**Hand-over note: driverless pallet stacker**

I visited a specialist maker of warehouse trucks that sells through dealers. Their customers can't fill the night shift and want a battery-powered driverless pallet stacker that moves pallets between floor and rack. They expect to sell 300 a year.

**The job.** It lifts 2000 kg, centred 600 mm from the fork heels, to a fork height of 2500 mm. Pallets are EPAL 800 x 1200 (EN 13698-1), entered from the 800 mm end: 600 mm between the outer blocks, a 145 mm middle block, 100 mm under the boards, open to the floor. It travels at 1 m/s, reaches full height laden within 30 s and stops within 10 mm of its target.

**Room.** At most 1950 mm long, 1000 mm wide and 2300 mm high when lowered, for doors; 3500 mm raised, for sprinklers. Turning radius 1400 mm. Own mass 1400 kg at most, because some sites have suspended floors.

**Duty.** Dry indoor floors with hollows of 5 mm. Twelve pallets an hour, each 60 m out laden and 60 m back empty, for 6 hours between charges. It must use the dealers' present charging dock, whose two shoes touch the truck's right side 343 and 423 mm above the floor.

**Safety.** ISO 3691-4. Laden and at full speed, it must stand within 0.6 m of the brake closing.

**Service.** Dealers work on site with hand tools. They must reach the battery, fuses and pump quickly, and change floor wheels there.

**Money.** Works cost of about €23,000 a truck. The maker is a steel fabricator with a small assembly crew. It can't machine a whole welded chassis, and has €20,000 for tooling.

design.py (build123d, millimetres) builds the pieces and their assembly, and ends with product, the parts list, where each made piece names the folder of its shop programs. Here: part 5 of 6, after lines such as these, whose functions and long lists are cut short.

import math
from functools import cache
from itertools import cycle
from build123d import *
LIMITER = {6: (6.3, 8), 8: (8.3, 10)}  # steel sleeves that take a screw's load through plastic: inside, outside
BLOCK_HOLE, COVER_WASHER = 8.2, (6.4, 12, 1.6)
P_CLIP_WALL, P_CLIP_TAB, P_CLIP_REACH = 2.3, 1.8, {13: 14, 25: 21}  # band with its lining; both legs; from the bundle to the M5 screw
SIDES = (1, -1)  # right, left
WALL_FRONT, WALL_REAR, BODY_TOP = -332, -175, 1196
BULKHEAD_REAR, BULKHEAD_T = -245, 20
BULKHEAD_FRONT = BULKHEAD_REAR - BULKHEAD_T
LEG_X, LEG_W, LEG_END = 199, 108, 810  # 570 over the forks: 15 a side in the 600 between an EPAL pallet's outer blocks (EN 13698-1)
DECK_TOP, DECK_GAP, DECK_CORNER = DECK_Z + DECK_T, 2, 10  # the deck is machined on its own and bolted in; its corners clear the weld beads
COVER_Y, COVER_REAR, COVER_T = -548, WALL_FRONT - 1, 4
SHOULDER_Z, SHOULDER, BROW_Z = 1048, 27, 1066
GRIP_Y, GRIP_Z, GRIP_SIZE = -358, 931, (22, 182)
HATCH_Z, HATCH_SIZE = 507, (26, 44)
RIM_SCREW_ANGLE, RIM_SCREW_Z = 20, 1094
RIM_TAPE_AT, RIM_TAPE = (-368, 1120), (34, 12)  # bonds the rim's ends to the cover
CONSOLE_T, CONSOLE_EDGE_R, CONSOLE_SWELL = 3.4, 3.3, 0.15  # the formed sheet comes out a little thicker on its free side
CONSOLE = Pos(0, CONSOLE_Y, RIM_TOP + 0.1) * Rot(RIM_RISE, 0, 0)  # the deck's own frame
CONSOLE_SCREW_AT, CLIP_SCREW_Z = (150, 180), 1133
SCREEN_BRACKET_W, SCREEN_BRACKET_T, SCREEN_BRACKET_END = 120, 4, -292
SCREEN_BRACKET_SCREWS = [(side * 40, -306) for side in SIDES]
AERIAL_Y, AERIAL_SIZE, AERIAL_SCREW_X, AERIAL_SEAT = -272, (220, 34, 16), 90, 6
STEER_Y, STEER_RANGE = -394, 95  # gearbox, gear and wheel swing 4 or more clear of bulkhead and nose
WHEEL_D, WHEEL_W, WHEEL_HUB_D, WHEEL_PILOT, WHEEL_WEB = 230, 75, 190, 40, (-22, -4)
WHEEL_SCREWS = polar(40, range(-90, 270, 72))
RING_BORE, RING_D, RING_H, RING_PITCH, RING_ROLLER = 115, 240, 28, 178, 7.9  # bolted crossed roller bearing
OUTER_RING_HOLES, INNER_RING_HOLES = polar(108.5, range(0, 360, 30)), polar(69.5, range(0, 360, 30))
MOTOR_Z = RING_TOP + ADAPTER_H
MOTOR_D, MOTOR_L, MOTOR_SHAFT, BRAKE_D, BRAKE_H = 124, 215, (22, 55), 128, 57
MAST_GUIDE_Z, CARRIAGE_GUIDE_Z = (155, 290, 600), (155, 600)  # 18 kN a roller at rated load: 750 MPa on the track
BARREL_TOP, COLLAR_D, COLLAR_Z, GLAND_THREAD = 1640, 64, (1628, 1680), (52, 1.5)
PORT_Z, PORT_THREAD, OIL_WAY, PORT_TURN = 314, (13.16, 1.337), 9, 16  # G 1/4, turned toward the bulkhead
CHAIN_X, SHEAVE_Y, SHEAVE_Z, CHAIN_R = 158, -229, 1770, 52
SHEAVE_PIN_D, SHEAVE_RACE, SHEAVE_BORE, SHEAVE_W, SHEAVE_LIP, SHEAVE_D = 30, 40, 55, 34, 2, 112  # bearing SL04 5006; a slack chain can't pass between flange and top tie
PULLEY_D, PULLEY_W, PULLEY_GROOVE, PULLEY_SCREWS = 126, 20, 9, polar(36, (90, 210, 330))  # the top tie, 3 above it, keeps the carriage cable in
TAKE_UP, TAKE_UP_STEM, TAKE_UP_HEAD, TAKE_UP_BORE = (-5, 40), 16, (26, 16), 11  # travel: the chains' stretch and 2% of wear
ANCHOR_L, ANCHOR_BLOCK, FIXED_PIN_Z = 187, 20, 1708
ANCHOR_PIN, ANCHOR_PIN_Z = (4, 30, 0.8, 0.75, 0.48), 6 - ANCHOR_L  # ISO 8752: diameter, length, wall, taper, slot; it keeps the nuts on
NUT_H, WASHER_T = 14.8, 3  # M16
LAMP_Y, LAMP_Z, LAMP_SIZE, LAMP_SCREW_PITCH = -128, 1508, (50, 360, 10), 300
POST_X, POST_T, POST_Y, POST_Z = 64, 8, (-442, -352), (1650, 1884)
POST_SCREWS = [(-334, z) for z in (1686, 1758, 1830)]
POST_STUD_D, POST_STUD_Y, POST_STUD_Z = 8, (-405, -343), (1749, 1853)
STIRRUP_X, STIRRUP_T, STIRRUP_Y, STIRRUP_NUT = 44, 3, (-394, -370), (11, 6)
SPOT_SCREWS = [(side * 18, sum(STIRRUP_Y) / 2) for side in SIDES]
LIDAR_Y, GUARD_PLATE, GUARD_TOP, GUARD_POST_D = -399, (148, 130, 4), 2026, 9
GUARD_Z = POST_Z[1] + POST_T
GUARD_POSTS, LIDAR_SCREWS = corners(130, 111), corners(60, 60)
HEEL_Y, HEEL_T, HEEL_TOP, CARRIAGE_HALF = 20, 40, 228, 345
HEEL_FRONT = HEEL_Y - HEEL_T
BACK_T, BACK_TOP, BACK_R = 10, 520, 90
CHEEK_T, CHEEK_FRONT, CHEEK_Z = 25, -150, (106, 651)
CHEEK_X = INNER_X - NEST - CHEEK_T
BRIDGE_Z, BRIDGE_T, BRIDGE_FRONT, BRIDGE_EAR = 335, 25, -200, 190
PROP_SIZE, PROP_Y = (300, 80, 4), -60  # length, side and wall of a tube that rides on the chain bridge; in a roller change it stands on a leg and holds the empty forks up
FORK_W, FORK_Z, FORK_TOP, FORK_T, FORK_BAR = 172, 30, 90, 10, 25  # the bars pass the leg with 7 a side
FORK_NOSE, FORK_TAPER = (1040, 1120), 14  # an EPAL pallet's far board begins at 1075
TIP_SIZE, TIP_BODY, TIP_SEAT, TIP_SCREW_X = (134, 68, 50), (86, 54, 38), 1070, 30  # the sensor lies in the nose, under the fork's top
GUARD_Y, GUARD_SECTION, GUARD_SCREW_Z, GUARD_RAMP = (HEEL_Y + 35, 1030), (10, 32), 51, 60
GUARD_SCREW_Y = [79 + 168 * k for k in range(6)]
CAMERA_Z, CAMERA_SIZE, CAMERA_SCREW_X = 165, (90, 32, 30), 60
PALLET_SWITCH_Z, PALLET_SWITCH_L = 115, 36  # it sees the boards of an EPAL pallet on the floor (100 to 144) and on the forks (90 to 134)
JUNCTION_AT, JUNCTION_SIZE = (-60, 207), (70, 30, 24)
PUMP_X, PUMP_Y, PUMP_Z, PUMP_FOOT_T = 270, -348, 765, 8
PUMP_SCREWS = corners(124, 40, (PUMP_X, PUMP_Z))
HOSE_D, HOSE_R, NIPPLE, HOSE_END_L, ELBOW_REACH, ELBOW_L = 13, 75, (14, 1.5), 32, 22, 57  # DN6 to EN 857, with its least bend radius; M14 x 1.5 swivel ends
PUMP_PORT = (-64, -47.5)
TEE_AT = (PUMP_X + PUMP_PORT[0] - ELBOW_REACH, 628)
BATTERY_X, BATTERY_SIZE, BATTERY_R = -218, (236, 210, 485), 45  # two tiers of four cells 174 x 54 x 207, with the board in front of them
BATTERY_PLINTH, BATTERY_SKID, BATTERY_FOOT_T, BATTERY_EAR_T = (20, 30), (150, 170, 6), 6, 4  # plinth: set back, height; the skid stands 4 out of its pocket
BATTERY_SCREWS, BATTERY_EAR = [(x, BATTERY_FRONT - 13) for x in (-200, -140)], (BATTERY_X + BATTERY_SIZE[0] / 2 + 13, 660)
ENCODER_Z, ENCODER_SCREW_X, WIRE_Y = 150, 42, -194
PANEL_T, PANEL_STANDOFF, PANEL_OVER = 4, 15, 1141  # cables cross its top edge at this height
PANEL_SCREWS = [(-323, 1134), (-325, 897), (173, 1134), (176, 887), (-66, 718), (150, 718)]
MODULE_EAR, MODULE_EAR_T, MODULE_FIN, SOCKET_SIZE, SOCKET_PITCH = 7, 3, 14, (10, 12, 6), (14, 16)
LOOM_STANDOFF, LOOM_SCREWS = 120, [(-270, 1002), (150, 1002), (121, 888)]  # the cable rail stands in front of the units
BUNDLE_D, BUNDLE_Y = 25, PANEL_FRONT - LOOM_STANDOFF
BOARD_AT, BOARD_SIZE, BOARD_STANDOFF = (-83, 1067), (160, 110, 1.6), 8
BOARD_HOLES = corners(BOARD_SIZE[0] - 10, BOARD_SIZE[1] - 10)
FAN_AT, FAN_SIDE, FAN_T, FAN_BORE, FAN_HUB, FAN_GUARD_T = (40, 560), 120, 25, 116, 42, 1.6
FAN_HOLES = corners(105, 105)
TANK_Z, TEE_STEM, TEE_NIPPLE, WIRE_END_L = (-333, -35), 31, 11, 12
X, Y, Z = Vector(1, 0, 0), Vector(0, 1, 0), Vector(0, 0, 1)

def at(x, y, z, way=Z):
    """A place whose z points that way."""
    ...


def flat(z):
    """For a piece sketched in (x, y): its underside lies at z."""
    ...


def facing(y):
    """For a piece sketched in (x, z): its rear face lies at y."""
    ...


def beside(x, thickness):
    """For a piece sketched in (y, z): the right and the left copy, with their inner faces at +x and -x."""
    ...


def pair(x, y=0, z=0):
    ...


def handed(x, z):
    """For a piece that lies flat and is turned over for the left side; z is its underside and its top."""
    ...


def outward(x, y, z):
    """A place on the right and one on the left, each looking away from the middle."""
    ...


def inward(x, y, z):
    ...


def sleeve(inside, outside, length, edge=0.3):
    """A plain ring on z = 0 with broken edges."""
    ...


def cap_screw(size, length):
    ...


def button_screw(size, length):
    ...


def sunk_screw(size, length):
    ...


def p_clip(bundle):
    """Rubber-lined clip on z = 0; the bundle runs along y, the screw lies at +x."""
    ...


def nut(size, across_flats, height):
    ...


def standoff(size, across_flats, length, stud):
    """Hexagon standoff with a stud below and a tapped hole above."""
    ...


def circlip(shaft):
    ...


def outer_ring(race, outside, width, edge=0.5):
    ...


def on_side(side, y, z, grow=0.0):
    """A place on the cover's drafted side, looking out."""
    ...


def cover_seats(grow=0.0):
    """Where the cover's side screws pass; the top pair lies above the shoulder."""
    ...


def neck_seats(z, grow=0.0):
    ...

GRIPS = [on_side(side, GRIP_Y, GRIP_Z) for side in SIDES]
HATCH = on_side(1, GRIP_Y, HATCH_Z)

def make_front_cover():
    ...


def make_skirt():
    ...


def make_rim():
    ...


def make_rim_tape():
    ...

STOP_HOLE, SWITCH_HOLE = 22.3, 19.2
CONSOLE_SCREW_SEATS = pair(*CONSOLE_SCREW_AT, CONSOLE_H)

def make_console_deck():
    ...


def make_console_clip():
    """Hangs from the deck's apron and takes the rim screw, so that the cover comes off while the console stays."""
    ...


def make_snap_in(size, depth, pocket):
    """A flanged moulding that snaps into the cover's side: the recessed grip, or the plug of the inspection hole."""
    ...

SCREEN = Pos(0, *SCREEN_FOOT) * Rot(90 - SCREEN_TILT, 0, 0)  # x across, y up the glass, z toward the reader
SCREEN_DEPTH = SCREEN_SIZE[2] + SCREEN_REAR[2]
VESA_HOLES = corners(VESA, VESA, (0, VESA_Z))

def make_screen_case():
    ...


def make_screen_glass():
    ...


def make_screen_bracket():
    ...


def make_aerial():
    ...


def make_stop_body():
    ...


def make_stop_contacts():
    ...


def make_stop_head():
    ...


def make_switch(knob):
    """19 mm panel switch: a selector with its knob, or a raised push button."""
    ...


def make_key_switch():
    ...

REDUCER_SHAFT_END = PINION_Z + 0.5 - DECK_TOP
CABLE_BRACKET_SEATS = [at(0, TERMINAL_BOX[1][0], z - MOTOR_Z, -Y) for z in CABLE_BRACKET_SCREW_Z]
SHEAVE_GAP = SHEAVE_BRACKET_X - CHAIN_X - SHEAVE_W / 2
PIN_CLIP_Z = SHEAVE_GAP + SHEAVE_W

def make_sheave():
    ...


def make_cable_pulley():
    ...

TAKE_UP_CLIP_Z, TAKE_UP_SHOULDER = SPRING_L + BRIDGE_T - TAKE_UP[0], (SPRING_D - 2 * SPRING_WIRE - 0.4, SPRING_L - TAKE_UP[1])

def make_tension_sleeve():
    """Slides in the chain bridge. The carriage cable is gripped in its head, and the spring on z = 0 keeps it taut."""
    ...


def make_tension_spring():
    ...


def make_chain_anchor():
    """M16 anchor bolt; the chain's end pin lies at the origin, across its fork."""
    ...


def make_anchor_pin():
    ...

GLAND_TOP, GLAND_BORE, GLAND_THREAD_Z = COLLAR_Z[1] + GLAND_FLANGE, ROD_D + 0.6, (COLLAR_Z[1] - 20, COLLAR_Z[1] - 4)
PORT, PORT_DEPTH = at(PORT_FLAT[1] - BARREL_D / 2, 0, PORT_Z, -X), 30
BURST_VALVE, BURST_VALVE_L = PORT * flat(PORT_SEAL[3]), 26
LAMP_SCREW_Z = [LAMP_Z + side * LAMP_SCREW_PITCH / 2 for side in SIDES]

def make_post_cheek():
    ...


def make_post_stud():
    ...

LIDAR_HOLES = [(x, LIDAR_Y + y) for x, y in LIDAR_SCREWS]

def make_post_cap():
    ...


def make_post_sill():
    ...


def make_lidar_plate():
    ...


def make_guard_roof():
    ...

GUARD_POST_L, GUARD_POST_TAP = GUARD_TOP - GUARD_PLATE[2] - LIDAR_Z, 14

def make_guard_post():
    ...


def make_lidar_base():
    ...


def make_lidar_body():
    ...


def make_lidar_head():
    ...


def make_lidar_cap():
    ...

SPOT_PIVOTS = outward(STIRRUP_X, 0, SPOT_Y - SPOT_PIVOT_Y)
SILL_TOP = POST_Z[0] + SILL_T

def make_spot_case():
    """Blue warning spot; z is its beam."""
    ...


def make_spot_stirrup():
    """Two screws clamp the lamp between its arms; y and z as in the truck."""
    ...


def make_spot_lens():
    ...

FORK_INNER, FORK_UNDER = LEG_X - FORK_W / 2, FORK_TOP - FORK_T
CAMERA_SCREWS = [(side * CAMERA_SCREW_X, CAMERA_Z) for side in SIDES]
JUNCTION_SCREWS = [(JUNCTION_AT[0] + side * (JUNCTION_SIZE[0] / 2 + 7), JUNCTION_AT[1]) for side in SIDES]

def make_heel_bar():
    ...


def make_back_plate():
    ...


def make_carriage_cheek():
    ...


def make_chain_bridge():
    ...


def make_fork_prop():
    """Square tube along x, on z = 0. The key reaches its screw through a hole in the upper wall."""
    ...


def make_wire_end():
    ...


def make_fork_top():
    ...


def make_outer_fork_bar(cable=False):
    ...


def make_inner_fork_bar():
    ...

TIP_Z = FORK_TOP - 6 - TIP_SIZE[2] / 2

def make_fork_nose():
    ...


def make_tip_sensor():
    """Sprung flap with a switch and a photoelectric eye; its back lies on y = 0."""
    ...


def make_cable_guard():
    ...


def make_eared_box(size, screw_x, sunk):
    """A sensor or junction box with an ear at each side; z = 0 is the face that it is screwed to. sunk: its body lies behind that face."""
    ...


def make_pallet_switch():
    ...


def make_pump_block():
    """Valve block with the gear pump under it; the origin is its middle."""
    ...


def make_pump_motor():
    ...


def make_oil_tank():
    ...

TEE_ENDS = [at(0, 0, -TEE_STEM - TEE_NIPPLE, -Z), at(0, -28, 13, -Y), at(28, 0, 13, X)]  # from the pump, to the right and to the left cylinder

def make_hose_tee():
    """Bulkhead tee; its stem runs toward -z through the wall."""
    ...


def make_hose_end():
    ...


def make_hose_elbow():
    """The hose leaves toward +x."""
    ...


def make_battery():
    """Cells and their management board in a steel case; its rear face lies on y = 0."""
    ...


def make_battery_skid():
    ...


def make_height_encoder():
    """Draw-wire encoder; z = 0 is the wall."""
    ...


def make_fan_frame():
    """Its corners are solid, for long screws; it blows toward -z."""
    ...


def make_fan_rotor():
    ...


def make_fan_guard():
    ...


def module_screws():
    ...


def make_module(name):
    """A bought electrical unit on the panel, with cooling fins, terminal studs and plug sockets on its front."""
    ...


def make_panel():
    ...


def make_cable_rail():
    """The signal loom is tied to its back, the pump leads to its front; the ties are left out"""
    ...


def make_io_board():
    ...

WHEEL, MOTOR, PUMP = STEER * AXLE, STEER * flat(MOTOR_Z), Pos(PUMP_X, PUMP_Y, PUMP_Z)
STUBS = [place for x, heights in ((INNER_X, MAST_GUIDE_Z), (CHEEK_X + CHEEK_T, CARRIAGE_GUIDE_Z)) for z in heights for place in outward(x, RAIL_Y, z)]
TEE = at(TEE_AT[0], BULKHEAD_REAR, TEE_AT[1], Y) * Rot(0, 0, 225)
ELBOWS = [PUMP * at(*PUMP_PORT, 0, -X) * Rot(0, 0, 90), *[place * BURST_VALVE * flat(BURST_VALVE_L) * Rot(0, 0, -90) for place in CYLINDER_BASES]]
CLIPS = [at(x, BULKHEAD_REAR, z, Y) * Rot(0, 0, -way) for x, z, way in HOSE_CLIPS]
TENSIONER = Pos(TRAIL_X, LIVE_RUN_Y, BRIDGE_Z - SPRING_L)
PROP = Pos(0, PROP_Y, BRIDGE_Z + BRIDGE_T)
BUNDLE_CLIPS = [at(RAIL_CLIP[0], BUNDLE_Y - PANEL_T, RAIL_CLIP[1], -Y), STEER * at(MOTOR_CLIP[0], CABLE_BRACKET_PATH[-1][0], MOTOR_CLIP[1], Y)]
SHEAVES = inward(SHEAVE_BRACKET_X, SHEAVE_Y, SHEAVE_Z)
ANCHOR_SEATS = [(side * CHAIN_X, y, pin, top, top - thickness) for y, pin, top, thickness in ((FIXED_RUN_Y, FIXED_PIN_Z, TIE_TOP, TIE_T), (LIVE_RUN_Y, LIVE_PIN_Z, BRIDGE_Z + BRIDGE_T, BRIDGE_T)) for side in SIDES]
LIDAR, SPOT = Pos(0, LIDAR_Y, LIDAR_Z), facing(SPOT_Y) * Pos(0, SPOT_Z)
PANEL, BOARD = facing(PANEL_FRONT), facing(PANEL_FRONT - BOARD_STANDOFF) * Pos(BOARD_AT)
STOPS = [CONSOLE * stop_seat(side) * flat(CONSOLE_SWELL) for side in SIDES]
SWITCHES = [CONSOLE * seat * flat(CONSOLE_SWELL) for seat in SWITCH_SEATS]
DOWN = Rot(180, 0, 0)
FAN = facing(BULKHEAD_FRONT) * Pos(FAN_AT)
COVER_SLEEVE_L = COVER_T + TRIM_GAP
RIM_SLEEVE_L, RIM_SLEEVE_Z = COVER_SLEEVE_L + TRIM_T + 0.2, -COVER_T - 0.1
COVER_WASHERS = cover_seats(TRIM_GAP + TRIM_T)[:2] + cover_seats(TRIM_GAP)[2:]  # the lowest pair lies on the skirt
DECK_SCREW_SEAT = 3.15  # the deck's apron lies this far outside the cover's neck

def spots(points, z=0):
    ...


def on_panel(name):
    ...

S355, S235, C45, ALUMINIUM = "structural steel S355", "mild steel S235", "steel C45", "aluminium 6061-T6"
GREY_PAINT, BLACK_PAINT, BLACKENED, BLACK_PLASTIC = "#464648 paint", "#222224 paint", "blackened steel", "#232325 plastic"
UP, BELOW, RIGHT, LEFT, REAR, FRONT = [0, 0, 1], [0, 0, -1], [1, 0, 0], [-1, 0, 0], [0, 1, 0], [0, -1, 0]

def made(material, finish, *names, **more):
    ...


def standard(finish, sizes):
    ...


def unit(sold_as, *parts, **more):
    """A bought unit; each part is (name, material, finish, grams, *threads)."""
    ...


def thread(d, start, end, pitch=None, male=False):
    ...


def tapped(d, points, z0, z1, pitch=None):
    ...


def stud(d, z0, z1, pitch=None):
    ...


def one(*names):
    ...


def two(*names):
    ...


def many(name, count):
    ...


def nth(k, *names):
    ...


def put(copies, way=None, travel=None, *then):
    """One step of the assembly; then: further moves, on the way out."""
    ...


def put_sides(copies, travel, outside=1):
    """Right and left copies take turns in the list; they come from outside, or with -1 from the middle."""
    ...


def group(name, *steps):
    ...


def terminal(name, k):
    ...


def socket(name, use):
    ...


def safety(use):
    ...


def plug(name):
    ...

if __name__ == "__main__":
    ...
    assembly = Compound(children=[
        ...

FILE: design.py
        *[place * flat(SHEAVE_GAP) * outer_ring(SHEAVE_RACE, SHEAVE_BORE, SHEAVE_W) for place in SHEAVES],  # Sheave bearing outer ring
        *[place * flat(SHEAVE_GAP) * make_sheave() for place in SHEAVES],  # Sheave
        *[place * flat(PIN_CLIP_Z) * circlip(SHEAVE_PIN_D) for place in SHEAVES],  # Sheave circlip
        SHEAVES[1] * flat(SHEAVE_GAP + SHEAVE_W) * make_cable_pulley(),  # Cable pulley-1
        *[SHEAVES[1] * spot * button_screw(5, 30) for spot in spots(PULLEY_SCREWS, SHEAVE_GAP + SHEAVE_W + PULLEY_W)],  # Pulley screw
        *[Pos(x, y, pin) * make_chain_anchor() for x, y, pin, _, _ in ANCHOR_SEATS],  # Chain anchor
        *[Pos(x, y, seat - WASHER_T) * sleeve(17, 30, WASHER_T) for x, y, _, _, seat in ANCHOR_SEATS],  # Anchor washer
        *[Pos(x, y, seat - WASHER_T - NUT_H) * nut(16, 24, NUT_H) for x, y, _, _, seat in ANCHOR_SEATS],  # Anchor nut
        *[Pos(x, y, top) * nut(16, 24, 8) for x, y, _, top, _ in ANCHOR_SEATS],  # Anchor lock nut
        *[Pos(x, y, seat - WASHER_T - NUT_H - 8) * nut(16, 24, 8) for x, y, _, _, seat in ANCHOR_SEATS[:2]],  # Anchor jam nut
        *[at(x - ANCHOR_PIN[1] / 2, y, pin + ANCHOR_PIN_Z, -X) * make_anchor_pin() for x, y, pin, _, _ in ANCHOR_SEATS[:2]],  # Anchor pin

        *[place * make_post_cheek() for place in beside(POST_X, POST_T)],  # Post cheek
        flat(POST_Z[1]) * make_post_cap(),  # Post cap-1
        flat(POST_Z[0]) * make_post_sill(),  # Post sill-1
        *[at(side * (POST_X + POST_T + POST_STUD_D / 2), POST_STUD_Y[0], z, Y) * make_post_stud() for z in POST_STUD_Z for side in SIDES],  # Post stud
        *[place * button_screw(8, 16) for y, z in POST_SCREWS for place in outward(POST_X + POST_T, y, z)],  # Post screw
        Pos(0, LIDAR_Y, GUARD_Z) * make_lidar_plate(),  # Lidar plate-1
        LIDAR * make_lidar_base(),  # Lidar base-1
        LIDAR * make_lidar_body(),  # Lidar body-1
        LIDAR * make_lidar_head(),  # Lidar head-1
        LIDAR * make_lidar_cap(),  # Lidar cap-1
        *[spot * DOWN * cap_screw(5, 20) for spot in spots(LIDAR_HOLES, POST_Z[1])],  # Lidar screw
        *[LIDAR * spot * make_guard_post() for spot in spots(GUARD_POSTS)],  # Guard post
        LIDAR * flat(GUARD_POST_L) * make_guard_roof(),  # Guard roof-1
        *[LIDAR * spot * DOWN * button_screw(4, 12) for spot in spots(GUARD_POSTS, -GUARD_PLATE[2])],  # Guard post screw
        *[LIDAR * spot * sunk_screw(4, 12) for spot in spots(GUARD_POSTS, GUARD_POST_L + GUARD_PLATE[2])],  # Guard roof screw
        SPOT * make_spot_case(),  # Spot lamp case-1
        SPOT * make_spot_lens(),  # Spot lamp lens-1
        Pos() * make_spot_stirrup(),  # Spot lamp stirrup-1
        *[SPOT * place * flat(STIRRUP_T) * button_screw(6, 12) for place in SPOT_PIVOTS],  # Spot pivot screw
        *[spot * DOWN * button_screw(6, 16) for spot in spots(SPOT_SCREWS, POST_Z[0])],  # Spot lamp screw

        facing(HEEL_Y) * make_heel_bar(),  # Heel bar-1
        facing(BACK_T / 2) * make_back_plate(),  # Back plate-1
        *[place * make_carriage_cheek() for place in beside(CHEEK_X, CHEEK_T)],  # Carriage cheek
        flat(BRIDGE_Z) * make_chain_bridge(),  # Chain bridge-1
        PROP * make_fork_prop(),  # Fork prop-1
        PROP * flat(PROP_SIZE[2]) * cap_screw(8, 20),  # Prop screw-1
        TENSIONER * make_tension_sleeve(),  # Tension sleeve-1
        TENSIONER * make_tension_spring(),  # Tension spring-1
        TENSIONER * flat(TAKE_UP_CLIP_Z) * circlip(TAKE_UP_STEM),  # Sleeve circlip-1
        *[place * make_fork_top() for place in handed(LEG_X, (FORK_UNDER, FORK_TOP))],  # Fork top
        *[place * make_outer_fork_bar() for place in beside(FORK_INNER + FORK_W - FORK_BAR, FORK_BAR)],  # Outer fork bar
        *[place * make_inner_fork_bar() for place in beside(FORK_INNER, FORK_BAR)],  # Inner fork bar
        *[place * make_fork_nose() for place in pair(LEG_X)],  # Fork nose
        *[place * make_tip_sensor() for place in pair(LEG_X, TIP_SEAT, TIP_Z)],  # Tip sensor
        *[at(side * LEG_X + k * TIP_SCREW_X, FORK_NOSE[0], TIP_Z, -Y) * cap_screw(5, 40) for side in SIDES for k in SIDES],  # Tip screw
        *[place * make_cable_guard() for place in handed(FORK_INNER, (GUARD_SCREW_Z, GUARD_SCREW_Z))],  # Cable guard
        *[place * sunk_screw(5, 20) for y in GUARD_SCREW_Y for place in inward(FORK_INNER - GUARD_SECTION[0], y, GUARD_SCREW_Z)],  # Cable guard screw
        facing(HEEL_FRONT) * Pos(0, CAMERA_Z) * make_eared_box(CAMERA_SIZE, CAMERA_SCREW_X, True),  # Pallet camera-1
        facing(HEEL_FRONT) * Pos(JUNCTION_AT) * make_eared_box(JUNCTION_SIZE, JUNCTION_SIZE[0] / 2 + 7, False),  # Junction box-1
        *[facing(HEEL_FRONT) * spot * cap_screw(5, 12) for spot in spots(CAMERA_SCREWS + JUNCTION_SCREWS, 3)],  # Sensor screw
        facing(HEEL_FRONT) * Pos(0, PALLET_SWITCH_Z) * make_pallet_switch(),  # Pallet switch-1
        at(0, BULKHEAD_REAR, ENCODER_Z, Y) * make_height_encoder(),  # Height encoder-1
        at(0, WIRE_Y, BRIDGE_Z, -Z) * make_wire_end(),  # Wire end-1
        *[at(side * ENCODER_SCREW_X, BULKHEAD_REAR + 4, ENCODER_Z, Y) * cap_screw(5, 20) for side in SIDES],  # Encoder screw

        PUMP * make_pump_block(),  # Pump block-1
        PUMP * make_pump_motor(),  # Pump motor-1
        PUMP * make_oil_tank(),  # Oil tank-1
        *[facing(BULKHEAD_FRONT) * spot * cap_screw(8, 25) for spot in spots(PUMP_SCREWS, PUMP_FOOT_T)],  # Pump screw
        TEE * make_hose_tee(),  # Hose tee-1
        facing(BULKHEAD_FRONT) * Pos(TEE_AT) * nut(16, 24, 8),  # Tee nut-1
        *[TEE * place * make_hose_end() for place in TEE_ENDS],  # Hose end
        *[place * make_hose_elbow() for place in ELBOWS],  # Hose elbow
        *[place * p_clip(HOSE_D) for place in CLIPS],  # Hose clip

        *[place * Pos(P_CLIP_REACH[HOSE_D], 0, P_CLIP_TAB) * button_screw(5, 10) for place in CLIPS],  # Hose clip screw
        FAN * make_fan_frame(),  # Fan frame-1
        FAN * make_fan_rotor(),  # Fan rotor-1
        *[FAN * spot * cap_screw(4, 35) for spot in spots(FAN_HOLES, FAN_T + FAN_GUARD_T)],  # Fan screw
        *[FAN * flat(z) * make_fan_guard() for z in (-BULKHEAD_T - FAN_GUARD_T, FAN_T)],  # Fan guard
        *[FAN * spot * DOWN * button_screw(4, 8) for spot in spots(FAN_HOLES, -BULKHEAD_T - FAN_GUARD_T)],  # Fan guard screw
        Pos(BATTERY_X, BULKHEAD_FRONT, DECK_TOP) * make_battery(),  # Battery-1
        Pos(BATTERY_X, BULKHEAD_FRONT - BATTERY_SIZE[1] / 2, DECK_TOP) * make_battery_skid(),  # Battery skid-1
        *[spot * cap_screw(8, 25) for spot in spots(BATTERY_SCREWS, DECK_TOP + BATTERY_FOOT_T)],  # Battery screw
        facing(BULKHEAD_FRONT) * Pos(*BATTERY_EAR, BATTERY_EAR_T) * cap_screw(8, 16),  # Battery ear screw-1
        *[facing(BULKHEAD_FRONT) * spot * standoff(6, 10, PANEL_STANDOFF, 10) for spot in spots(PANEL_SCREWS)],  # Panel standoff
        PANEL * flat(-PANEL_T) * make_panel(),  # Panel-1
        *[PANEL * spot * button_screw(6, 12) for spot in spots(PANEL_SCREWS)],  # Panel screw
        on_panel("Traction controller") * make_module("Traction controller"),  # Traction controller-1
        on_panel("Steering drive") * make_module("Steering drive"),  # Steering drive-1
        on_panel("Main contactor") * make_module("Main contactor"),  # Main contactor-1
        on_panel("Main fuse") * make_module("Main fuse"),  # Main fuse-1
        on_panel("Pump contactor") * make_module("Pump contactor"),  # Pump contactor-1
        on_panel("Pump fuse") * make_module("Pump fuse"),  # Pump fuse-1
        on_panel("Steering fuse") * make_module("Steering fuse"),  # Steering fuse-1
        on_panel("DC converter") * make_module("DC converter"),  # DC converter-1
        on_panel("Navigation computer") * make_module("Navigation computer"),  # Navigation computer-1
        on_panel("Network switch") * make_module("Network switch"),  # Network switch-1
        on_panel("Safety controller") * make_module("Safety controller"),  # Safety controller-1
        on_panel("Sounder") * make_module("Sounder"),  # Sounder-1
        *[PANEL * spot * cap_screw(4, 8) for spot in spots(module_screws(), MODULE_EAR_T)],  # Module screw
        *[BOARD * spot * standoff(3, 5.5, BOARD_STANDOFF, 6) for spot in spots(BOARD_HOLES, -BOARD_STANDOFF)],  # Board standoff
        BOARD * make_io_board(),  # IO board-1
        *[BOARD * spot * button_screw(3, 6) for spot in spots(BOARD_HOLES, BOARD_SIZE[2])],  # Board screw
        *[PANEL * spot * standoff(5, 8, LOOM_STANDOFF, 8) for spot in spots(LOOM_SCREWS)],  # Rail standoff
        facing(BUNDLE_Y) * make_cable_rail(),  # Cable rail-1
        *[facing(BUNDLE_Y) * spot * button_screw(5, 12) for spot in spots(LOOM_SCREWS, PANEL_T)],  # Rail screw
        *[place * p_clip(BUNDLE_D) for place in BUNDLE_CLIPS],  # Bundle clip
        *[place * Pos(P_CLIP_REACH[BUNDLE_D], 0, P_CLIP_TAB) * button_screw(5, 8) for place in BUNDLE_CLIPS],  # Bundle clip screw

        Pos() * make_front_cover(),  # Front cover-1
        Pos() * make_skirt(),  # Skirt-1
        Pos() * make_rim(),  # Rim-1
        *[Pos(0, SHOULDER) * on_side(side, RIM_TAPE_AT[0] - SHOULDER, RIM_TAPE_AT[1]) * make_rim_tape() for side in SIDES],  # Rim tape
        *[seat * make_console_clip() for seat in neck_seats(0)],  # Console clip
        *[seat * sleeve(*LIMITER[8], RIM_SLEEVE_L, 0.1) for seat in neck_seats(RIM_SCREW_Z, RIM_SLEEVE_Z)],  # Rim sleeve
        *[seat * button_screw(8, 20) for seat in neck_seats(RIM_SCREW_Z, RIM_SLEEVE_Z + RIM_SLEEVE_L)],  # Rim screw
        *[seat * sleeve(*LIMITER[6], COVER_SLEEVE_L, 0.1) for seat in cover_seats(-COVER_T)],  # Cover sleeve
        *[seat * sleeve(*COVER_WASHER, 0.1) for seat in COVER_WASHERS],  # Cover washer
        *[seat * flat(COVER_WASHER[2]) * button_screw(6, 16) for seat in COVER_WASHERS[:2]],  # Skirt screw
        *[seat * flat(COVER_WASHER[2]) * button_screw(6, 12) for seat in COVER_WASHERS[2:]],  # Cover screw
        *[seat * make_snap_in(GRIP_SIZE, 18, True) for seat in GRIPS],  # Grip
        HATCH * make_snap_in(HATCH_SIZE, 8, False),  # Hatch plug-1
        CONSOLE * make_console_deck(),  # Console deck-1
        *[CONSOLE * seat * flat(CONSOLE_SWELL) * button_screw(5, 10) for seat in CONSOLE_SCREW_SEATS],  # Deck top screw
        *[seat * button_screw(4, 12) for seat in neck_seats(CLIP_SCREW_Z, DECK_SCREW_SEAT)],  # Deck front screw
        *[place * sleeve(STOP_HOLE, 60, 1) for place in STOPS],  # Stop disc
        *[place * make_stop_body() for place in STOPS],  # Stop button body
        *[place * make_stop_head() for place in STOPS],  # Stop button head
        *[place * flat(-CONSOLE_T - CONSOLE_SWELL - 6) * sleeve(22, 29, 6) for place in STOPS],  # Stop button nut
        *[place * make_stop_contacts() for place in STOPS],  # Stop button contacts
        SWITCHES[0] * make_key_switch(),  # Key switch-1
        SWITCHES[1] * make_switch(True),  # Selector switch-1
        *[place * make_switch(False) for place in SWITCHES[2:]],  # Push button
        *[place * flat(-CONSOLE_T - CONSOLE_SWELL - 3) * nut(19, 22, 3) for place in SWITCHES],  # Switch nut
        SCREEN * make_screen_case(),  # Screen case-1
        SCREEN * make_screen_glass(),  # Screen glass-1
        Pos() * make_screen_bracket(),  # Screen bracket-1
        *[SCREEN * spot * DOWN * button_screw(4, 12) for spot in spots(VESA_HOLES, -SCREEN_DEPTH - SCREEN_BRACKET_T)],  # Screen screw
        *[spot * button_screw(6, 10) for spot in spots(SCREEN_BRACKET_SCREWS, BODY_TOP + SCREEN_BRACKET_T)],  # Screen bracket screw
        Pos(0, AERIAL_Y, BODY_TOP) * make_aerial(),  # Aerial-1
        *[place * cap_screw(4, 12) for place in pair(AERIAL_SCREW_X, AERIAL_Y, BODY_TOP + AERIAL_SEAT)],  # Aerial screw
    ])

    WALLS, UPRIGHTS, HEAD_BRACKETS = one("Contact wall", "Side wall"), one("Outer upright right", "Outer upright left"), one("Head bracket right", "Head bracket left")
    POD_WALLS, ROLLER_STUBS = one("Pod wall right", "Pod wall left"), many("Roller stub", len(STUBS))
    MAST_ROLLERS = 2 * len(MAST_GUIDE_Z)
    ON_STUBS = [nth(k, "Roller stub", "Pad screw", "Pad disc", "Side pad", "Guide roller inner ring", "Roller circlip") for k in range(len(STUBS))]
    GEARBOX = one("Gearbox housing", "Gearbox input bearing", "Gearbox wheel bearing", "Gearbox tail bearing", "Gearbox seal") + two("Gearbox lay bearing")
    TRACTION_MOTOR = one("Traction motor housing", "Traction stator", "Motor front bearing", "Motor tail bearing", "Brake magnet", "Motor encoder")
    ANCHORING = [nth(k, "Chain anchor", "Anchor washer", "Anchor nut", "Anchor lock nut") for k in range(4)]
    SWITCH_COPIES = one("Key switch", "Selector switch") + many("Push button", 4)
    CONSOLE_UP = Plane(CONSOLE).z_dir
    RED, BLUE, ORANGE, GREEN, YELLOW, BLACK = (f"{colour} rubber" for colour in ("red", "blue", "orange", "green", "yellow", "black"))
    TEE_MOUTHS, ELBOW_MOUTHS = [TEE * place * flat(HOSE_END_L) for place in TEE_ENDS], [place * Pos(ELBOW_L, 0, ELBOW_REACH) for place in ELBOWS]
    HOSE_Y, LEAD_Y = BULKHEAD_REAR + P_CLIP_WALL + HOSE_D / 2, BUNDLE_Y - PANEL_T - 6.5
    PUMP_STUDS = [(PUMP_X - side * 14, PUMP_Y - 80, PUMP_Z + 228) for side in SIDES]
    MINUS, PLUS, *PHASES = (terminal("Traction controller", k) for k in range(5))
    FUSE_Z, SWITCHED, ENCODER_TOP = terminal("Main fuse", 0)[2], terminal("Main contactor", 1), MOTOR_Z + MOTOR_L + BRAKE_H + 26
    SERVO_SOCKET = (STEER_Y + 30, DECK_TOP + 212)
    JUNCTION_FRONT, JUNCTION_UNDER = HEEL_FRONT - JUNCTION_SIZE[2], JUNCTION_AT[1] - JUNCTION_SIZE[1] / 2
    SWITCH_INPUTS = [socket("DC converter", "on"), plug("left switches"), safety("reset"), plug("left switches"), plug("right switches"), plug("left switches")]  # on and off, mode, reset, start, pause, lower
    PATCHES = [  # the place in the loom, diameter, both ends, colour
        (0, 5, socket("Navigation computer", "bus out"), socket("Traction controller", "bus in"), BLUE),
        (1, 5, plug("bus"), socket("Navigation computer", "bus in"), BLUE), (2, 4, safety("steering off"), socket("Steering drive", "torque off"), YELLOW),
        (3, 4, socket("Main fuse", "tap"), socket("DC converter", "plus"), RED), (4, 5, socket("DC converter", "computer"), socket("Navigation computer", "supply"), BLACK),
        (6, 5, socket("DC converter", "board"), plug("supply"), BLACK), (7, 5, socket("DC converter", "safety"), safety("supply"), BLACK), (8, 5, socket("DC converter", "switch"), socket("Network switch", "supply"), BLACK),
        (9, 5, socket("Navigation computer", "network"), socket("Network switch", "computer"), GREEN), (11, 5, socket("Network switch", "safety"), safety("network"), GREEN),
        (12, 5, safety("main contactor"), socket("Main contactor", "coil"), YELLOW), (13, 5, safety("pump contactor"), socket("Pump contactor", "coil"), YELLOW), (14, 4, plug("sounder"), socket("Sounder", "supply"), BLACK),
        *[(15 + k, 4, plug(name), safety(f"{name} in"), BLACK) for k, name in enumerate(("brake", "valve", "pump"))]]

    def lifted(stroke):
        return {"lift": stroke, "sheave 1": math.degrees(stroke / CHAIN_R), "sheave 2": math.degrees(stroke / CHAIN_R)}

    def fit_anchor(k):
        anchor, washer, lower_nut, lock_nut = ANCHORING[k]
        return [group(f"anchor {k + 1}", put([anchor]), put([lock_nut], BELOW, 150)), put([f"@anchor {k + 1}"], UP, 220), put([washer], BELOW, 110, (0, -60, 0)), put([lower_nut], BELOW, 110, (0, -60, 0)),
                *[put(nth(k, "Anchor jam nut"), BELOW, 110, (0, -60, 0)), put(nth(k, "Anchor pin"), LEFT, 40)] * (k < 2)]

    def fit_rollers(first, last):
        rings = [put([copy for k in range(first + odd, last, 2) for copy in nth(k, "Guide roller inner ring", "Guide roller outer ring")], X * side, 60) for odd, side in enumerate(SIDES)]
        pads = [step for name in ("Pad screw", "Pad disc", "Side pad") for step in put_sides(many(name, last)[first:], 45)]
        return [*pads, *rings, *put_sides(many("Roller circlip", last)[first:], 20)]

    def fit_bogie(k):
        rollers = [group(f"load roller {j + 1}", put(nth(j, "Load hub", "Load tyre")), *[put(nth(end, "Load bearing inner ring", "Load bearing outer ring"), way, 30) for end, way in ((j, RIGHT), (j + 4, LEFT))],
                         put(nth(j, "Load axle"), RIGHT, 90), put(nth(j, "Load shim"), RIGHT, 10), put(nth(j + 4, "Load shim"), LEFT, 10)) for j in (k, k + 2)]
        bogie = group(f"bogie {k + 1}", put(nth(k + 2, "Bogie rocker")), put(nth(k + 2, "Bogie bush"), LEFT, 15), *[put([f"@load roller {j + 1}"], RIGHT, 20) for j in (k, k + 2)],
                      put(nth(k, "Bogie rocker"), RIGHT, 20), put(nth(k, "Bogie bush"), RIGHT, 15))
        return [*rollers, bogie, put([f"@bogie {k + 1}"], BELOW, 100), put(nth(k, "Bogie pin"), RIGHT, 120)]

    product = {
        "name": "Driverless pallet stacker",
        "yearly": 300,
        "pieces": {
            **made(S355, GREY_PAINT, "Base block", "Leg", "Bogie stop", "Bulkhead", "Contact wall", "Side wall", "Castor shelf", "Deck rib", "Drive deck", "Steering stop"),
            **made(S235, GREY_PAINT, "Nose", "Console wall", "Lid", "Cover tab", "Contact base", "Skirt"),
            **made(S235, GREY_PAINT, "Pod wall right", "Pod wall left", "Pod top", "Pod hood", "Pod post", "Scanner hood", "Bumper band", "Bumper top", "Bumper ear", "Bumper lug", "Screen bracket"),
            **made(S355, GREY_PAINT, "Mast foot", "Outer upright right", "Outer upright left", "Mast lug", "Head bracket right", "Head bracket left", "Fixed tie", "Post stay", "Inner upright", "Top tie", "Lower tie", "Sheave bracket", "Roller stub", "Mast stop", "Cylinder clamp"),
            **made(S355, GREY_PAINT, "Heel bar", "Back plate", "Carriage cheek", "Chain bridge", "Fork top", "Outer fork bar", "Inner fork bar", "Fork nose", "Cylinder barrel"),
            **made(S355, GREY_PAINT, "Cylinder base", threads=[thread(PORT_THREAD[0], PORT.position, (PORT * flat(-16)).position, PORT_THREAD[1])]),
            **made(S355, GREY_PAINT, "Cylinder collar", threads=tapped(GLAND_THREAD[0], [(0, 0)], COLLAR_Z[1], GLAND_THREAD_Z[0], GLAND_THREAD[1])),
            **made("cast iron", BLACKENED, "Cylinder gland", threads=[stud(GLAND_THREAD[0], *GLAND_THREAD_Z, GLAND_THREAD[1])]),
            **made("cast iron", "cast iron", "Piston"),
            **made(C45, "chrome", "Piston rod"),
            **made(S235, GREY_PAINT, "Lower duct", "Upper duct right", "Upper duct left", "Post cheek", "Post cap", "Post sill", "Post stud", "Lidar plate", "Guard roof"),
            **made(S235, BLACKENED, "Guard post"),
            **made(S235, "zinc steel", "Castor shim", "Cable bracket"),
            **made(C45, BLACKENED, "Steering gear", "Steering pinion", "Sheave pin"),
            **made("alloy steel 42CrMo4", BLACKENED, "Sheave"),  # quenched and tempered bar, 30 HRC
            **made(C45, "zinc steel", "Load axle", "Bogie pin"),
            **made(S355, "zinc steel", "Motor adapter", "Bogie rocker", "Pin washer", "End washer", "Lug shim", "Pad disc", "Fork prop"),
            **made(S355, "zinc steel", "Tension sleeve", threads=tapped(16, [(0, 0)], -TAKE_UP_HEAD[1], -6, 1.5)),
            **made("spring steel", "steel", "Tension spring"),
            **made("acetal (POM)", BLACK_PLASTIC, "Side pad", "Cable pulley", "Contact block"),
            **made("brass C260", "nickel", "Contact bar"),
            **made("aluminium 6063-T6", "#58585b paint", "Cable guard"),
            **made("aluminium 5052-H32", "aluminium", "Panel", "Cable rail"),
            **made(ALUMINIUM, "aluminium", "Console clip"),
            **made("ABS", "#cbccd0 paint", "Front cover"),
            **made("ABS", "#f5842d plastic", "Rim"),
            **made("ABS", BLACK_PLASTIC, "Console deck"),
            **made("FR4", "green", "IO board"),
            **standard(BLACKENED, {
                "Scanner screw": "ISO4762 M4x8", "Bumper side screw": "ISO7380 M8x12", "Bumper front screw": "ISO4762 M8x16", "Contact block screw": "ISO7380 M6x25",
                "Contact bar screw": "ISO10642 M4x16", "Castor screw": "ISO4762 M10x30", "Ring screw": "ISO4762 M8x35", "Gear screw": "ISO4762 M8x35",
                "Reducer screw": "ISO4762 M6x25", "Pinion screw": "ISO4762 M6x16", "Steering finger": "ISO2338 16x45", "Adapter screw": "ISO4762 M8x40",
                "Gearbox screw": "ISO4762 M10x35", "Wheel screw": "ISO4762 M10x30", "Motor screw": "ISO4762 M8x25", "Foot screw": "ISO4762 M16x50", "Lug screw": "ISO7380 M10x35",
                "Duct side screw": "ISO7380 M5x10", "Duct front screw": "ISO7380 M5x10", "Lamp screw": "ISO7380 M4x8", "Piston screw": "ISO4762 M12x45", "Rod screw": "ISO4762 M12x80",
                "Clamp screw": "ISO4762 M8x25", "Pulley screw": "ISO7380 M5x30", "Anchor washer": "ISO7089 M16", "Anchor nut": "ISO4032 M16", "Anchor lock nut": "ISO4035 M16",
                "Post screw": "ISO7380 M8x16", "Lidar screw": "ISO4762 M5x20", "Guard post screw": "ISO7380 M4x12", "Guard roof screw": "ISO10642 M4x12", "Spot lamp screw": "ISO7380 M6x16",
                "Tip screw": "ISO4762 M5x40", "Prop screw": "ISO4762 M8x20", "Cable guard screw": "ISO10642 M5x20", "Sensor screw": "ISO4762 M5x12", "Encoder screw": "ISO4762 M5x20", "Pump screw": "ISO4762 M8x25",
                "Battery screw": "ISO4762 M8x25", "Battery ear screw": "ISO4762 M8x16", "Panel screw": "ISO7380 M6x12", "Module screw": "ISO4762 M4x8", "Board screw": "ISO7380 M3x6",
                "Rim screw": "ISO7380 M8x20", "Cover screw": "ISO7380 M6x12", "Skirt screw": "ISO7380 M6x16", "Cover washer": "ISO7089 M6", "Deck top screw": "ISO7380 M5x10", "Deck front screw": "ISO7380 M4x12", "Screen screw": "ISO7380 M4x12",
                "Screen bracket screw": "ISO7380 M6x10", "Aerial screw": "ISO4762 M4x12", "Fan screw": "ISO4762 M4x35", "Fan guard screw": "ISO7380 M4x8", "Tee nut": "ISO4035 M16x1.5",
                "Lug washer": "ISO7089 M10", "Lug dowel": "ISO2338 12x40", "Pad screw": "ISO4026 M12x25", "Mast stop screw": "ISO4762 M10x70", "Anchor jam nut": "ISO4035 M16",
                "Hose clip screw": "ISO7380 M5x10", "Rail screw": "ISO7380 M5x12", "Bundle clip screw": "ISO7380 M5x8", "Cable bracket screw": "ISO7380 M6x12", "Hood screw": "ISO7380 M5x10",
                "Rib screw": "ISO4762 M10x35", "Bulkhead screw": "ISO4762 M10x40", "Bulkhead washer": "ISO7089 M10", "Clamp washer": "ISO7089 M8", "Spot pivot screw": "ISO7380 M6x12"}),
            **standard("black rubber", {"Piston O-ring": "ORING 20x2.5"}),
            **standard("steel", {"Load bearing inner ring": "BEARING 6204", "Load bearing outer ring": "BEARING 6204"}),
            **unit("safety laser scanner 24 V 4 W, 270 degrees, two safe outputs", ("Safety scanner", "aluminium", "#18181a plastic", 280)),
            **unit("rubber safety contact edge 26 x 9, 8k2 end resistor, self-adhesive", ("Contact edge", "rubber EPDM", "black rubber", 260)),
            **unit("sprung twin-wheel swivel castor 90 x 27 polyurethane, 600 kg, 1 kN of preload and 12 mm of travel to its stop", ("Castor mount", "steel", "zinc steel", 1790), ("Castor plunger", "steel", "zinc steel", 870),
                   ("Castor spring", "spring steel", "steel", 235), ("Castor fork", "steel", "zinc steel", 630), ("Castor wheels", "polyurethane on steel", "#e9a25c rubber", 1400)),
            **unit("load roller 85 x 70 with seats for two 6204, polyurethane cast and bonded on steel, 700 kg", ("Load hub", "steel", "steel", 1007), ("Load tyre", "polyurethane", "#e9a25c rubber", 192)),
            **unit("flanged composite bush 15 x 17 x 9, flange 23", ("Bogie bush", "steel", "steel", 5)),
            **unit("bolted crossed roller bearing 115 x 240 x 28, static 135 kN", ("Steering outer ring", "steel", "steel", 3970), ("Steering inner ring", "steel", "steel", 2830, *tapped(8, INNER_RING_HOLES, 0, RING_H))),
            **unit("servo gear motor 24 V 400 W, 1.3 N m, planetary reducer 50:1, absolute safety encoder", ("Steering reducer", "steel", "aluminium", 1900), ("Steering servo", "aluminium", BLACK_PAINT, 490),
                   ("Steering stator", "steel", "copper", 630), ("Steering rotor", "steel", "steel", 340), ("Servo bearing", "steel", "steel", 20),
                   ("Steering shaft", "steel", "steel", 800, *tapped(6, [(0, 0)], REDUCER_SHAFT_END, REDUCER_SHAFT_END + 16))),
            **unit("round-ended key 6 x 6 x 25", ("Pinion key", C45, "steel", 6.7)),
            **unit("upright wheel drive gearbox 35:1, helical and spiral bevel, 600 N m, wheel load 1200 kg", ("Gearbox housing", "cast iron", BLACK_PAINT, 11100), ("Gearbox input shaft", "steel", "steel", 800),
                   ("Gearbox lay shaft", "steel", "steel", 1790), ("Gearbox output shaft", "steel", "steel", 2990, *tapped(10, WHEEL_SCREWS, WHEEL_WEB[1], 9)), ("Gearbox input bearing", "steel", "steel", 155),
                   ("Gearbox lay bearing", "steel", "steel", 70), ("Gearbox wheel bearing", "steel", "steel", 480), ("Gearbox tail bearing", "steel", "steel", 230), ("Gearbox seal", "rubber NBR", "black rubber", 20)),
            **unit("drive wheel 230 x 75, polyurethane cast on an iron centre, five bolts, 1400 kg", ("Drive hub", "cast iron", "cast iron", 7600), ("Drive tyre", "polyurethane", "#e9a25c rubber", 1150)),
            **unit("brushless motor 24 V 2.5 kW, 8 N m at 3000 rpm, with 16 N m spring-applied brake and safety encoder with two outputs",
                   ("Traction motor housing", "aluminium", BLACK_PAINT, 3100, *[thread(6, seat.position, (seat * flat(-12)).position) for seat in CABLE_BRACKET_SEATS]), ("Traction stator", "steel", "copper", 6500),
                   ("Traction rotor", "steel", "steel", 3900), ("Motor front bearing", "steel", "steel", 130), ("Motor tail bearing", "steel", "steel", 105), ("Brake magnet", "steel", "zinc steel", 3200),
                   ("Brake disc", "steel", BLACKENED, 255), ("Motor encoder", "aluminium", BLACK_PLASTIC, 120)),
            **unit("LED strip lamp 24 V 6 W, 360 x 50, with two brass inserts M4", ("Side lamp", "PC", "#c9c9cd plastic", 180, *tapped(4, [(0, z - LAMP_Z) for z in LAMP_SCREW_Z], 0, 7))),
            **unit("polyurethane wiper for a 35 rod, groove 43 x 5", ("Rod wiper", "TPU", "blue rubber", 2.2)),
            **unit("bronze-filled PTFE guide strip 14.8 x 1.5, cut for a 35 rod", ("Rod guide", "PTFE", "brown plastic", 7.5), flexible=True),
            **unit("bronze-filled PTFE guide strip 9.8 x 1.5, cut for a 45 piston", ("Wear ring", "PTFE", "brown plastic", 6), flexible=True),
            **unit("sintered breather filter M5, 40 micron", ("Breather", "brass", "brass", 2.6, stud(5, -0.5, -4))),
            **unit("bleed valve M8 with sealing edge, 400 bar", ("Bleed valve", "steel", "zinc steel", 14, stud(8, -0.5, -10))),
            **unit("spherical washer DIN 6319 C 17, hardened, 126 kN", ("Ball washer", "steel", BLACKENED, 13)),
            **unit("conical seat DIN 6319 G 19, hardened, 126 kN", ("Ball seat", "steel", BLACKENED, 62)),
            **unit("rubber bush 24 x 36 bonded on a steel sleeve 12.2 x 16 x 51", ("Rod bush sleeve", "steel", "zinc steel", 33), ("Rod bush rubber", "rubber NBR", "black rubber", 11)),
            **unit("large or penny washer ISO7093 M12, 37 x 3, zinc steel", ("Rod washer", "steel", "zinc steel", 22)),
            **unit("polyurethane lip seal for a 45 piston, groove 35 x 8, 400 bar", ("Piston seal", "TPU", "blue rubber", 4.2)),
            **unit("bonded seal G 1/4, 13.74 x 20.57 x 2.03, nitrile, 400 bar", ("Port seal ring", "steel", "zinc steel", 2), ("Port seal lip", "rubber NBR", "black rubber", 0.15)),
            **unit("hose-burst valve G 1/4, 350 bar", ("Burst valve", "steel", "zinc steel", 65, stud(PORT_THREAD[0], 0, -12, PORT_THREAD[1]), stud(NIPPLE[0], 15, BURST_VALVE_L, NIPPLE[1]))),
            **unit("straight crimped hose end DN6, swivel nut M14 x 1.5, 315 bar", ("Hose end", "steel", "zinc steel", 60, *tapped(NIPPLE[0], [(0, 0)], -10, 0, NIPPLE[1]))),
            **unit("90 degree crimped hose end DN6, swivel nut M14 x 1.5, 315 bar", ("Hose elbow", "steel", "zinc steel", 75, *tapped(NIPPLE[0], [(0, 0)], -10, 0, NIPPLE[1]))),
            **unit("P-clip 13 mm, band 12 wide, rubber-lined steel, M5", ("Hose clip", "steel", "zinc steel", 8)),
            **unit("rubber-lined steel cable clip for a 25 mm bundle, long tab, M5", ("Bundle clip", "steel", "zinc steel", 13)),
            **unit("mast roller bearing 40 x 99.6 x 28, sealed, static 60 kN", ("Guide roller inner ring", "steel", "steel", 440), ("Guide roller outer ring", "steel", "steel", 900)),
            **unit("shim ring 20 x 28 x 0.5, steel, DIN 988", ("Load shim", "steel", "steel", 1.2)),
            **unit("shaft circlip DIN 471 16 x 1, groove 15.2 x 1.1", ("Sleeve circlip", "spring steel", BLACKENED, 0.8)),
            **unit("shaft circlip DIN 471 40 x 1.75, groove 37.5 x 1.85", ("Roller circlip", "spring steel", BLACKENED, 6)),
            **unit("shaft circlip DIN 471 30 x 1.5, groove 28.6 x 1.6", ("Sheave circlip", "spring steel", BLACKENED, 3.3)),
            **unit("sealed roller bearing SL04 5006, 30 x 55 x 34, static 78 kN", ("Sheave bearing inner ring", "steel", "steel", 150), ("Sheave bearing outer ring", "steel", "steel", 200)),
            **unit("chain anchor bolt M16 for leaf chain BL544", ("Chain anchor", "steel", BLACKENED, 320, stud(16, -ANCHOR_BLOCK, -ANCHOR_L))),
            **unit("slotted spring pin ISO 8752 4 x 30, heavy duty, 11.24 kN", ("Anchor pin", "spring steel", "steel", 1.77)),
            **unit("navigation lidar 24 V 8 W, 360 degrees, Ethernet", ("Lidar base", "aluminium", "#1f8a5c paint", 300, *tapped(5, LIDAR_SCREWS, 0, 10)), ("Lidar body", "aluminium", "#3a3a3d paint", 380),
                   ("Lidar head", "PC", "#c02028 plastic", 90), ("Lidar cap", "PC", BLACK_PLASTIC, 30)),
            **unit("LED warning spot lamp 24 V 10 W, in a tilting stirrup", ("Spot lamp case", "aluminium", BLACK_PAINT, 330, *[thread(6, place.position, (place * flat(-12)).position) for place in SPOT_PIVOTS]),
                   ("Spot lamp lens", "PC", "#9c9ca2 plastic", 19), ("Spot lamp stirrup", "steel", BLACK_PAINT, 150, *tapped(6, SPOT_SCREWS, SILL_TOP, SILL_TOP + STIRRUP_T + STIRRUP_NUT[1]))),
            **unit("fork-tip collision sensor 24 V, two-channel flap switch and photoelectric eye", ("Tip sensor", "steel", "#58585b paint", 620, *[thread(5, (side * TIP_SCREW_X, 0, 0), (side * TIP_SCREW_X, 14, 0)) for side in SIDES])),
            **unit("time-of-flight pallet camera 24 V 6 W", ("Pallet camera", "aluminium", BLACK_PAINT, 180)),
            **unit("Ethernet sensor hub 24 V, four ports, with safe inputs to PL d", ("Junction box", "PA6", BLACK_PLASTIC, 80)),
            **unit("photoelectric pallet switch M18 x 1, 24 V", ("Pallet switch", "brass", "nickel", 45, stud(18, 0, -PALLET_SWITCH_L, 1))),
            **unit("draw-wire safety encoder 24 V, 3 m, with a CAN and a safe output", ("Height encoder", "aluminium", "aluminium", 600)),
            **unit("threaded end M4 for a 1 mm measuring wire", ("Wire end", "brass", "nickel", 5, stud(4, -0.5, -6))),
            # 10.5 litres a minute; the tank gives 4.6 litres, the cylinders take 3.8; relief valve at 180 bar, check valve and proportional lowering valve in the block
            **unit("hydraulic pump unit 24 V 3 kW", ("Pump block", "aluminium", "aluminium", 5200, thread(NIPPLE[0], (*PUMP_PORT, 0), (PUMP_PORT[0] + 12, PUMP_PORT[1], 0), NIPPLE[1], True)), ("Pump motor", "steel", BLACK_PAINT, 14500), ("Oil tank", "HDPE", "#e6e2d2 plastic", 5400)),
            **unit("hydraulic bulkhead tee M16 x 1.5, 315 bar", ("Hose tee", "steel", "zinc steel", 185, stud(16, -2, -TEE_STEM, 1.5),
                   *[thread(NIPPLE[0], end.position, (end * flat(-TEE_NIPPLE)).position, NIPPLE[1], True) for end in TEE_ENDS])),
            **unit("lithium iron phosphate battery 25.6 V 210 Ah, with protection board, thermistors, fused charging input, two 250 A plugs, grips, lifting eyes and a sliding sole",
                   ("Battery", "steel", "#2b4f86 paint", 52000), ("Battery skid", "HDPE", "white plastic", 145)),
            **unit("brass spacer bolt M6, 15 high", ("Panel standoff", "brass", "brass", 10.7, stud(6, -1.5, -10), *tapped(6, [(0, 0)], PANEL_STANDOFF, 3))),
            **unit("brass spacer bolt M3, 8 high", ("Board standoff", "brass", "brass", 1.7, stud(3, -0.8, -6), *tapped(3, [(0, 0)], BOARD_STANDOFF, 2))),
            **unit("steel spacer bolt M5, 120 high", ("Rail standoff", "steel", "zinc steel", 51, stud(5, -1.2, -8), *tapped(5, [(0, 0)], LOOM_STANDOFF, LOOM_STANDOFF - 12))),
            **unit("traction motor controller 24 V, 125 A rated, 300 A peak for 10 s, CAN, safe torque off", ("Traction controller", "aluminium", BLACK_PAINT, 1500)),
            **unit("servo drive 24 V, 25 A rated, 60 A peak, CAN, safe torque off", ("Steering drive", "aluminium", "aluminium", 520)),
            **unit("DC contactor 250 A, 500 A for 30 s, coil 24 V 12 W, with mirror contact and precharge module", ("Main contactor", "PA6", BLACK_PLASTIC, 700)),
            **unit("DC contactor 250 A, coil 24 V 12 W, with mirror contact", ("Pump contactor", "PA6", BLACK_PLASTIC, 640)),
            **unit("fuse holder 80 V with a slow 160 A fuse and a 15 A tap fuse", ("Main fuse", "PA6", BLACK_PLASTIC, 170)),
            **unit("fuse holder 80 V with a slow 160 A fuse", ("Pump fuse", "PA6", BLACK_PLASTIC, 150)),
            **unit("fuse 40 A 58 V in its holder", ("Steering fuse", "PA6", BLACK_PLASTIC, 70)),
            **unit("axial fan 120 x 120 x 25, 24 V 4 W, 135 m3/h", ("Fan frame", "PBT-GF30", BLACK_PLASTIC, 120), ("Fan rotor", "PBT-GF30", "#3a3a3d plastic", 70)),
            **unit("wire finger guard 120 mm, holes 105 apart", ("Fan guard", "steel", BLACKENED, 45)),
            **unit("isolated DC converter 24 V to 24 V, 240 W, current-limited, with remote on and off", ("DC converter", "aluminium", "aluminium", 420)),
            **unit("fanless navigation computer 24 V 40 W, with inertial unit", ("Navigation computer", "aluminium", "#5a5d63 paint", 1300)),
            **unit("Ethernet switch with Wi-Fi client 24 V 6 W, 24 V on its ports", ("Network switch", "aluminium", "#5a5d63 paint", 300)),
            **unit("two-channel safety controller 24 V 8 W, PL d, with speed and position monitor, five relay and two torque-off outputs, 23 keyed sockets", ("Safety controller", "PC", "yellow plastic", 750)),
            **unit("warning sounder 24 V 5 W", ("Sounder", "ABS", BLACK_PLASTIC, 140)),
            **unit("steel spacer sleeve 6.3 x 8 x 18", ("Contact block sleeve", "steel", "zinc steel", 2.7)),
            **unit("steel spacer sleeve 6.3 x 8 x 4.3", ("Cover sleeve", "steel", "zinc steel", 0.6)),
            **unit("steel spacer sleeve 8.3 x 10 x 7.5", ("Rim sleeve", "steel", "zinc steel", 1.4)),
            **unit("rubber grommet for a 26 hole in 2 mm sheet", ("Duct grommet", "rubber EPDM", "black rubber", 1.8)),
            **unit("rubber grommet sleeve for a 26 hole, 20 long", ("Bulkhead grommet", "rubber EPDM", "black rubber", 3.5)),
            **unit("rubber grommet sleeve for an 18 hole, 25 long", ("Deck grommet", "rubber EPDM", "black rubber", 2.5)),
            **unit("rubber grommet sleeve for an 18 hole, 12 long", ("Wall grommet", "rubber EPDM", "black rubber", 1.6)),
            **unit("rubber grommet sleeve for an 18 hole, 8 long", ("Nose grommet", "rubber EPDM", "black rubber", 1.4)),
            **unit("rubber grommet sleeve for a 14 hole, 22 long", ("Lead grommet", "rubber EPDM", "black rubber", 1.8)),
            **unit("rubber grommet sleeve for a 22 hole, 40 long", ("Tie grommet", "rubber EPDM", "black rubber", 4.3)),
            **unit("nylon cable gland with an M16 x 1.5 stud and no locknut, for 5 to 10 mm", ("Cable gland", "PA6", BLACK_PLASTIC, 8, stud(16, -0.5, -8, 1.5))),
            **unit("double-sided acrylic foam tape 12 x 0.3", ("Rim tape", "foam", "grey plastic", 0.1)),
            **unit("snap-in recessed grip 186 x 26", ("Grip", "ABS", "#8c8d91 plastic", 18)),
            **unit("snap-in blanking plug 48 x 30", ("Hatch plug", "ABS", "#cbccd0 plastic", 10)),
            **unit("yellow legend disc 60 mm for a 22 mm stop button", ("Stop disc", "PC", "yellow plastic", 3)),
            **unit("latching mushroom emergency stop for a 22 mm hole, two NC contacts, 24 V 3 A", ("Stop button body", "PA6", BLACK_PLASTIC, 14, stud(22, -13, -0.5, 1.5)), ("Stop button head", "PA6", "red plastic", 14),
                   ("Stop button nut", "PA6", "grey plastic", 4, *tapped(22, [(0, 0)], 0, 6, 1.5)), ("Stop button contacts", "PA6", "grey plastic", 28)),
            **unit("key switch 19 mm, two positions, 24 V 3 A, with its key", ("Key switch", "brass", "#77787c paint", 40, stud(19, 0, -16, 1))),
            **unit("selector switch 19 mm, two positions, 24 V 3 A", ("Selector switch", "brass", "#77787c paint", 30, stud(19, 0, -16, 1))),
            **unit("push button 19 mm, momentary, raised, 24 V 3 A", ("Push button", "brass", "#55565a paint", 25, stud(19, 0, -16, 1))),
            **unit("panel nut M19 x 1, 22 across flats", ("Switch nut", "brass", "nickel", 4, *tapped(19, [(0, 0)], 0, 3, 1))),
            **unit("10.1 inch touch terminal 24 V 12 W, VESA 75", ("Screen case", "ABS", "#2c2c2e plastic", 1500, *tapped(4, VESA_HOLES, -SCREEN_DEPTH, 10 - SCREEN_DEPTH)), ("Screen glass", "glass", "#4b4d55 plastic", 250)),
            **unit("low-profile Wi-Fi aerial 2.4 and 5 GHz", ("Aerial", "ABS", BLACK_PLASTIC, 90)),
        },
